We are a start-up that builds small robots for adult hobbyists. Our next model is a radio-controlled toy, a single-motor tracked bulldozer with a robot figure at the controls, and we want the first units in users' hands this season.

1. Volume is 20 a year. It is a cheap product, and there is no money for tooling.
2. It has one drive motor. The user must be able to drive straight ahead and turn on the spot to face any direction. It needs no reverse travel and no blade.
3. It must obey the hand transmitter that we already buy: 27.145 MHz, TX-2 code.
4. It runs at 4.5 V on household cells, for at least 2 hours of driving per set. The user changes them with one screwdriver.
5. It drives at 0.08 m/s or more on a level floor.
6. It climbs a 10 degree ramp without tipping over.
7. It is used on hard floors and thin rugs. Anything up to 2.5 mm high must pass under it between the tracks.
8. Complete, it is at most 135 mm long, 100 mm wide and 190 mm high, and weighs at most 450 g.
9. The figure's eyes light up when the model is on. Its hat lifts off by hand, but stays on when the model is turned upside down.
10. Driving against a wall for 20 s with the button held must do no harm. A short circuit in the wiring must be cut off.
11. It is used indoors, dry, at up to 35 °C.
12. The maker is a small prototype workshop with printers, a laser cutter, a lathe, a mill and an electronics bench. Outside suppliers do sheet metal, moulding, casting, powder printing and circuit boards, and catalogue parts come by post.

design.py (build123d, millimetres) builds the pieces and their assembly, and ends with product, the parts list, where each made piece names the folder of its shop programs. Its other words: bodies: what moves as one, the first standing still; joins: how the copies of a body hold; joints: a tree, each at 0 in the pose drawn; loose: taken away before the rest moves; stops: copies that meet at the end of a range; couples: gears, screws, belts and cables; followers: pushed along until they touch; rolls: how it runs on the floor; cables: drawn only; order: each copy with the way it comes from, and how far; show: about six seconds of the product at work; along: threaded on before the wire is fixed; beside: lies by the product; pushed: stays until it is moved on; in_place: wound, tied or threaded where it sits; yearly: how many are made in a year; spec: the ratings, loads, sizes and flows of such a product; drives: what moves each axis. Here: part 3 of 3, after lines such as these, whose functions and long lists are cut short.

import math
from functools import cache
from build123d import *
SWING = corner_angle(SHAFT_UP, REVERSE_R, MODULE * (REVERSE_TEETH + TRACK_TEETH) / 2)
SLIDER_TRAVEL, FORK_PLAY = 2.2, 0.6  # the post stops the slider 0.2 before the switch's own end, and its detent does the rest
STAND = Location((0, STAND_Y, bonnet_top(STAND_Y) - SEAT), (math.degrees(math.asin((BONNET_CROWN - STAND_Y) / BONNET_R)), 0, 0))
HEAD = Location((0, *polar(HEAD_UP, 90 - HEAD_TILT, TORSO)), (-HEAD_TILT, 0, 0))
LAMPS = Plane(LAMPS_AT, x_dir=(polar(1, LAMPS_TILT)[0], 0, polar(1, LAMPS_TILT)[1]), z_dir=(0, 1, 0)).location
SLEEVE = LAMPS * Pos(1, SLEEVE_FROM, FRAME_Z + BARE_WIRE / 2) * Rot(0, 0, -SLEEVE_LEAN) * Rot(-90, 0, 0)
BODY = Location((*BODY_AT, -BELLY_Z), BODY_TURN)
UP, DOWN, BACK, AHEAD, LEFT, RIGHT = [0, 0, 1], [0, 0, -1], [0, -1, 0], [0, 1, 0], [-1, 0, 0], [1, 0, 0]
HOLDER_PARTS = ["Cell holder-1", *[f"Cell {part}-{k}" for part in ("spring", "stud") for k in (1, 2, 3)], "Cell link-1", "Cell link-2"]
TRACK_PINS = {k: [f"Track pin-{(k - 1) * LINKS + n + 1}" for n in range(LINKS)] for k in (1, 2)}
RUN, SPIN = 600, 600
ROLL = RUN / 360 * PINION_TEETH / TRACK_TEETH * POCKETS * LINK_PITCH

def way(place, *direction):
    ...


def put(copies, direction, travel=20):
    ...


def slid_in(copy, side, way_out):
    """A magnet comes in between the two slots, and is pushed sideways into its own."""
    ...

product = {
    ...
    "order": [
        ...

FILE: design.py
        put(["Pinion-1"], LEFT), put(["Hub screw-1"], LEFT), put(["Pinion-2"], RIGHT), put(["Hub screw-2"], RIGHT),
        *[step for k, side in ((1, LEFT), (2, RIGHT)) for step in (
            put([f"Drive wheel-{k}", f"Front wheel-{k}"], side, 35), put([f"Drive screw-{k}", f"Axle screw-{k}"], side, 40),
            {"group": f"track {k}", "steps": [put([f"Track-{k}"], side), put(TRACK_PINS[k], side, 25)]},  # then its sprues are snapped by hand
            put([f"@track {k}"], side, 25), put([f"Guide ring-{k}", f"Guide ring-{k + 2}"], side))],
        {"group": "battery", "steps": [put(HOLDER_PARTS, UP), put(["Fuse-1"], BACK), put(["Cell-1", "Cell-2", "Cell-3"], RIGHT)]},
        put(["@battery"], UP, 60),
        # the coil and the leads are soldered from the board's back, before it is stuck on
        {"group": "radio", "steps": [put(["Receiver-1"], BACK), put(["Tuning coil-1"], BACK), put(["Foam tape-1"], AHEAD)]},
        put(["@radio"], BACK),
        {"group": "eyes", "steps": [put(["Lamp bridge-1"], UP), put(["Eye lamp-1", "Eye lamp-2"], AHEAD),
                                    put(["Resistor-1"], way(LAMPS, 0, 1, 0)), put(["Resistor-2"], way(LAMPS, 0, 1, 0)), put(["Anode stem-1"], way(SLEEVE, *UP)),
                                    put(["Cathode stem-1"], BACK), put(["Sleeve-1"], way(SLEEVE, *UP))]},
        put(["@eyes"], UP),
        {"put": ["Cable tie-1"], "in_place": "tied"},
        {"group": "body", "steps": [
            put(["Body-1"], UP), put(["Right grille-1"], way(BODY, *RIGHT)), put(["Left grille-1"], way(BODY, *LEFT)),
            put(["Front grille-1", "Headlamp-1", "Headlamp-2"], way(BODY, *AHEAD)), put(["Exhaust-1"], UP), put(["Control bar-1"], way(BODY * STAND, *UP)),
            put(["Torso-1"], UP, 30), put(["Right arm-1"], way(BODY, *RIGHT)), put(["Left arm-1"], way(BODY, *LEFT)),
            put(["Short screw-2"], way(BODY, *LEFT)), put(["Short screw-3"], way(BODY, *RIGHT)),
            put(["Head-1"], way(BODY * HEAD, *UP)), slid_in("Magnet-1", -1, 1), slid_in("Magnet-2", 1, 1),
            {"group": "hat", "steps": [put(["Hat-1"], UP), slid_in("Magnet-3", -1, -1), slid_in("Magnet-4", 1, -1)]},
            put(["@hat"], way(BODY * HEAD, *UP), 30)]},
        put(["@body"], UP, 30), put(["Screw-3", "Screw-4"], UP),
    ],
    "show": [
        {"move": {"slider": SLIDER_TRAVEL}, "seconds": 0.4},
        {"light": True, "seconds": 0.4},
        {"move": {"motor": -RUN, "roll": ROLL}, "seconds": 2.2, "steady": True},  # both tracks ahead
        {"move": {"motor": SWING - RUN, "swing": SWING}, "seconds": 0.8},  # the motor reverses, and the O-ring's drag alone carries the arm over
        {"move": {"motor": SWING - RUN + SPIN}, "seconds": 2.2, "steady": True},  # left track ahead, right track back
    ],
    "spec": {
        "grams": 340,
        "volts": 4.5,
        "loads": [{"joint": "motor", "newton_metres": 0.06}],  # stalled
    },
}
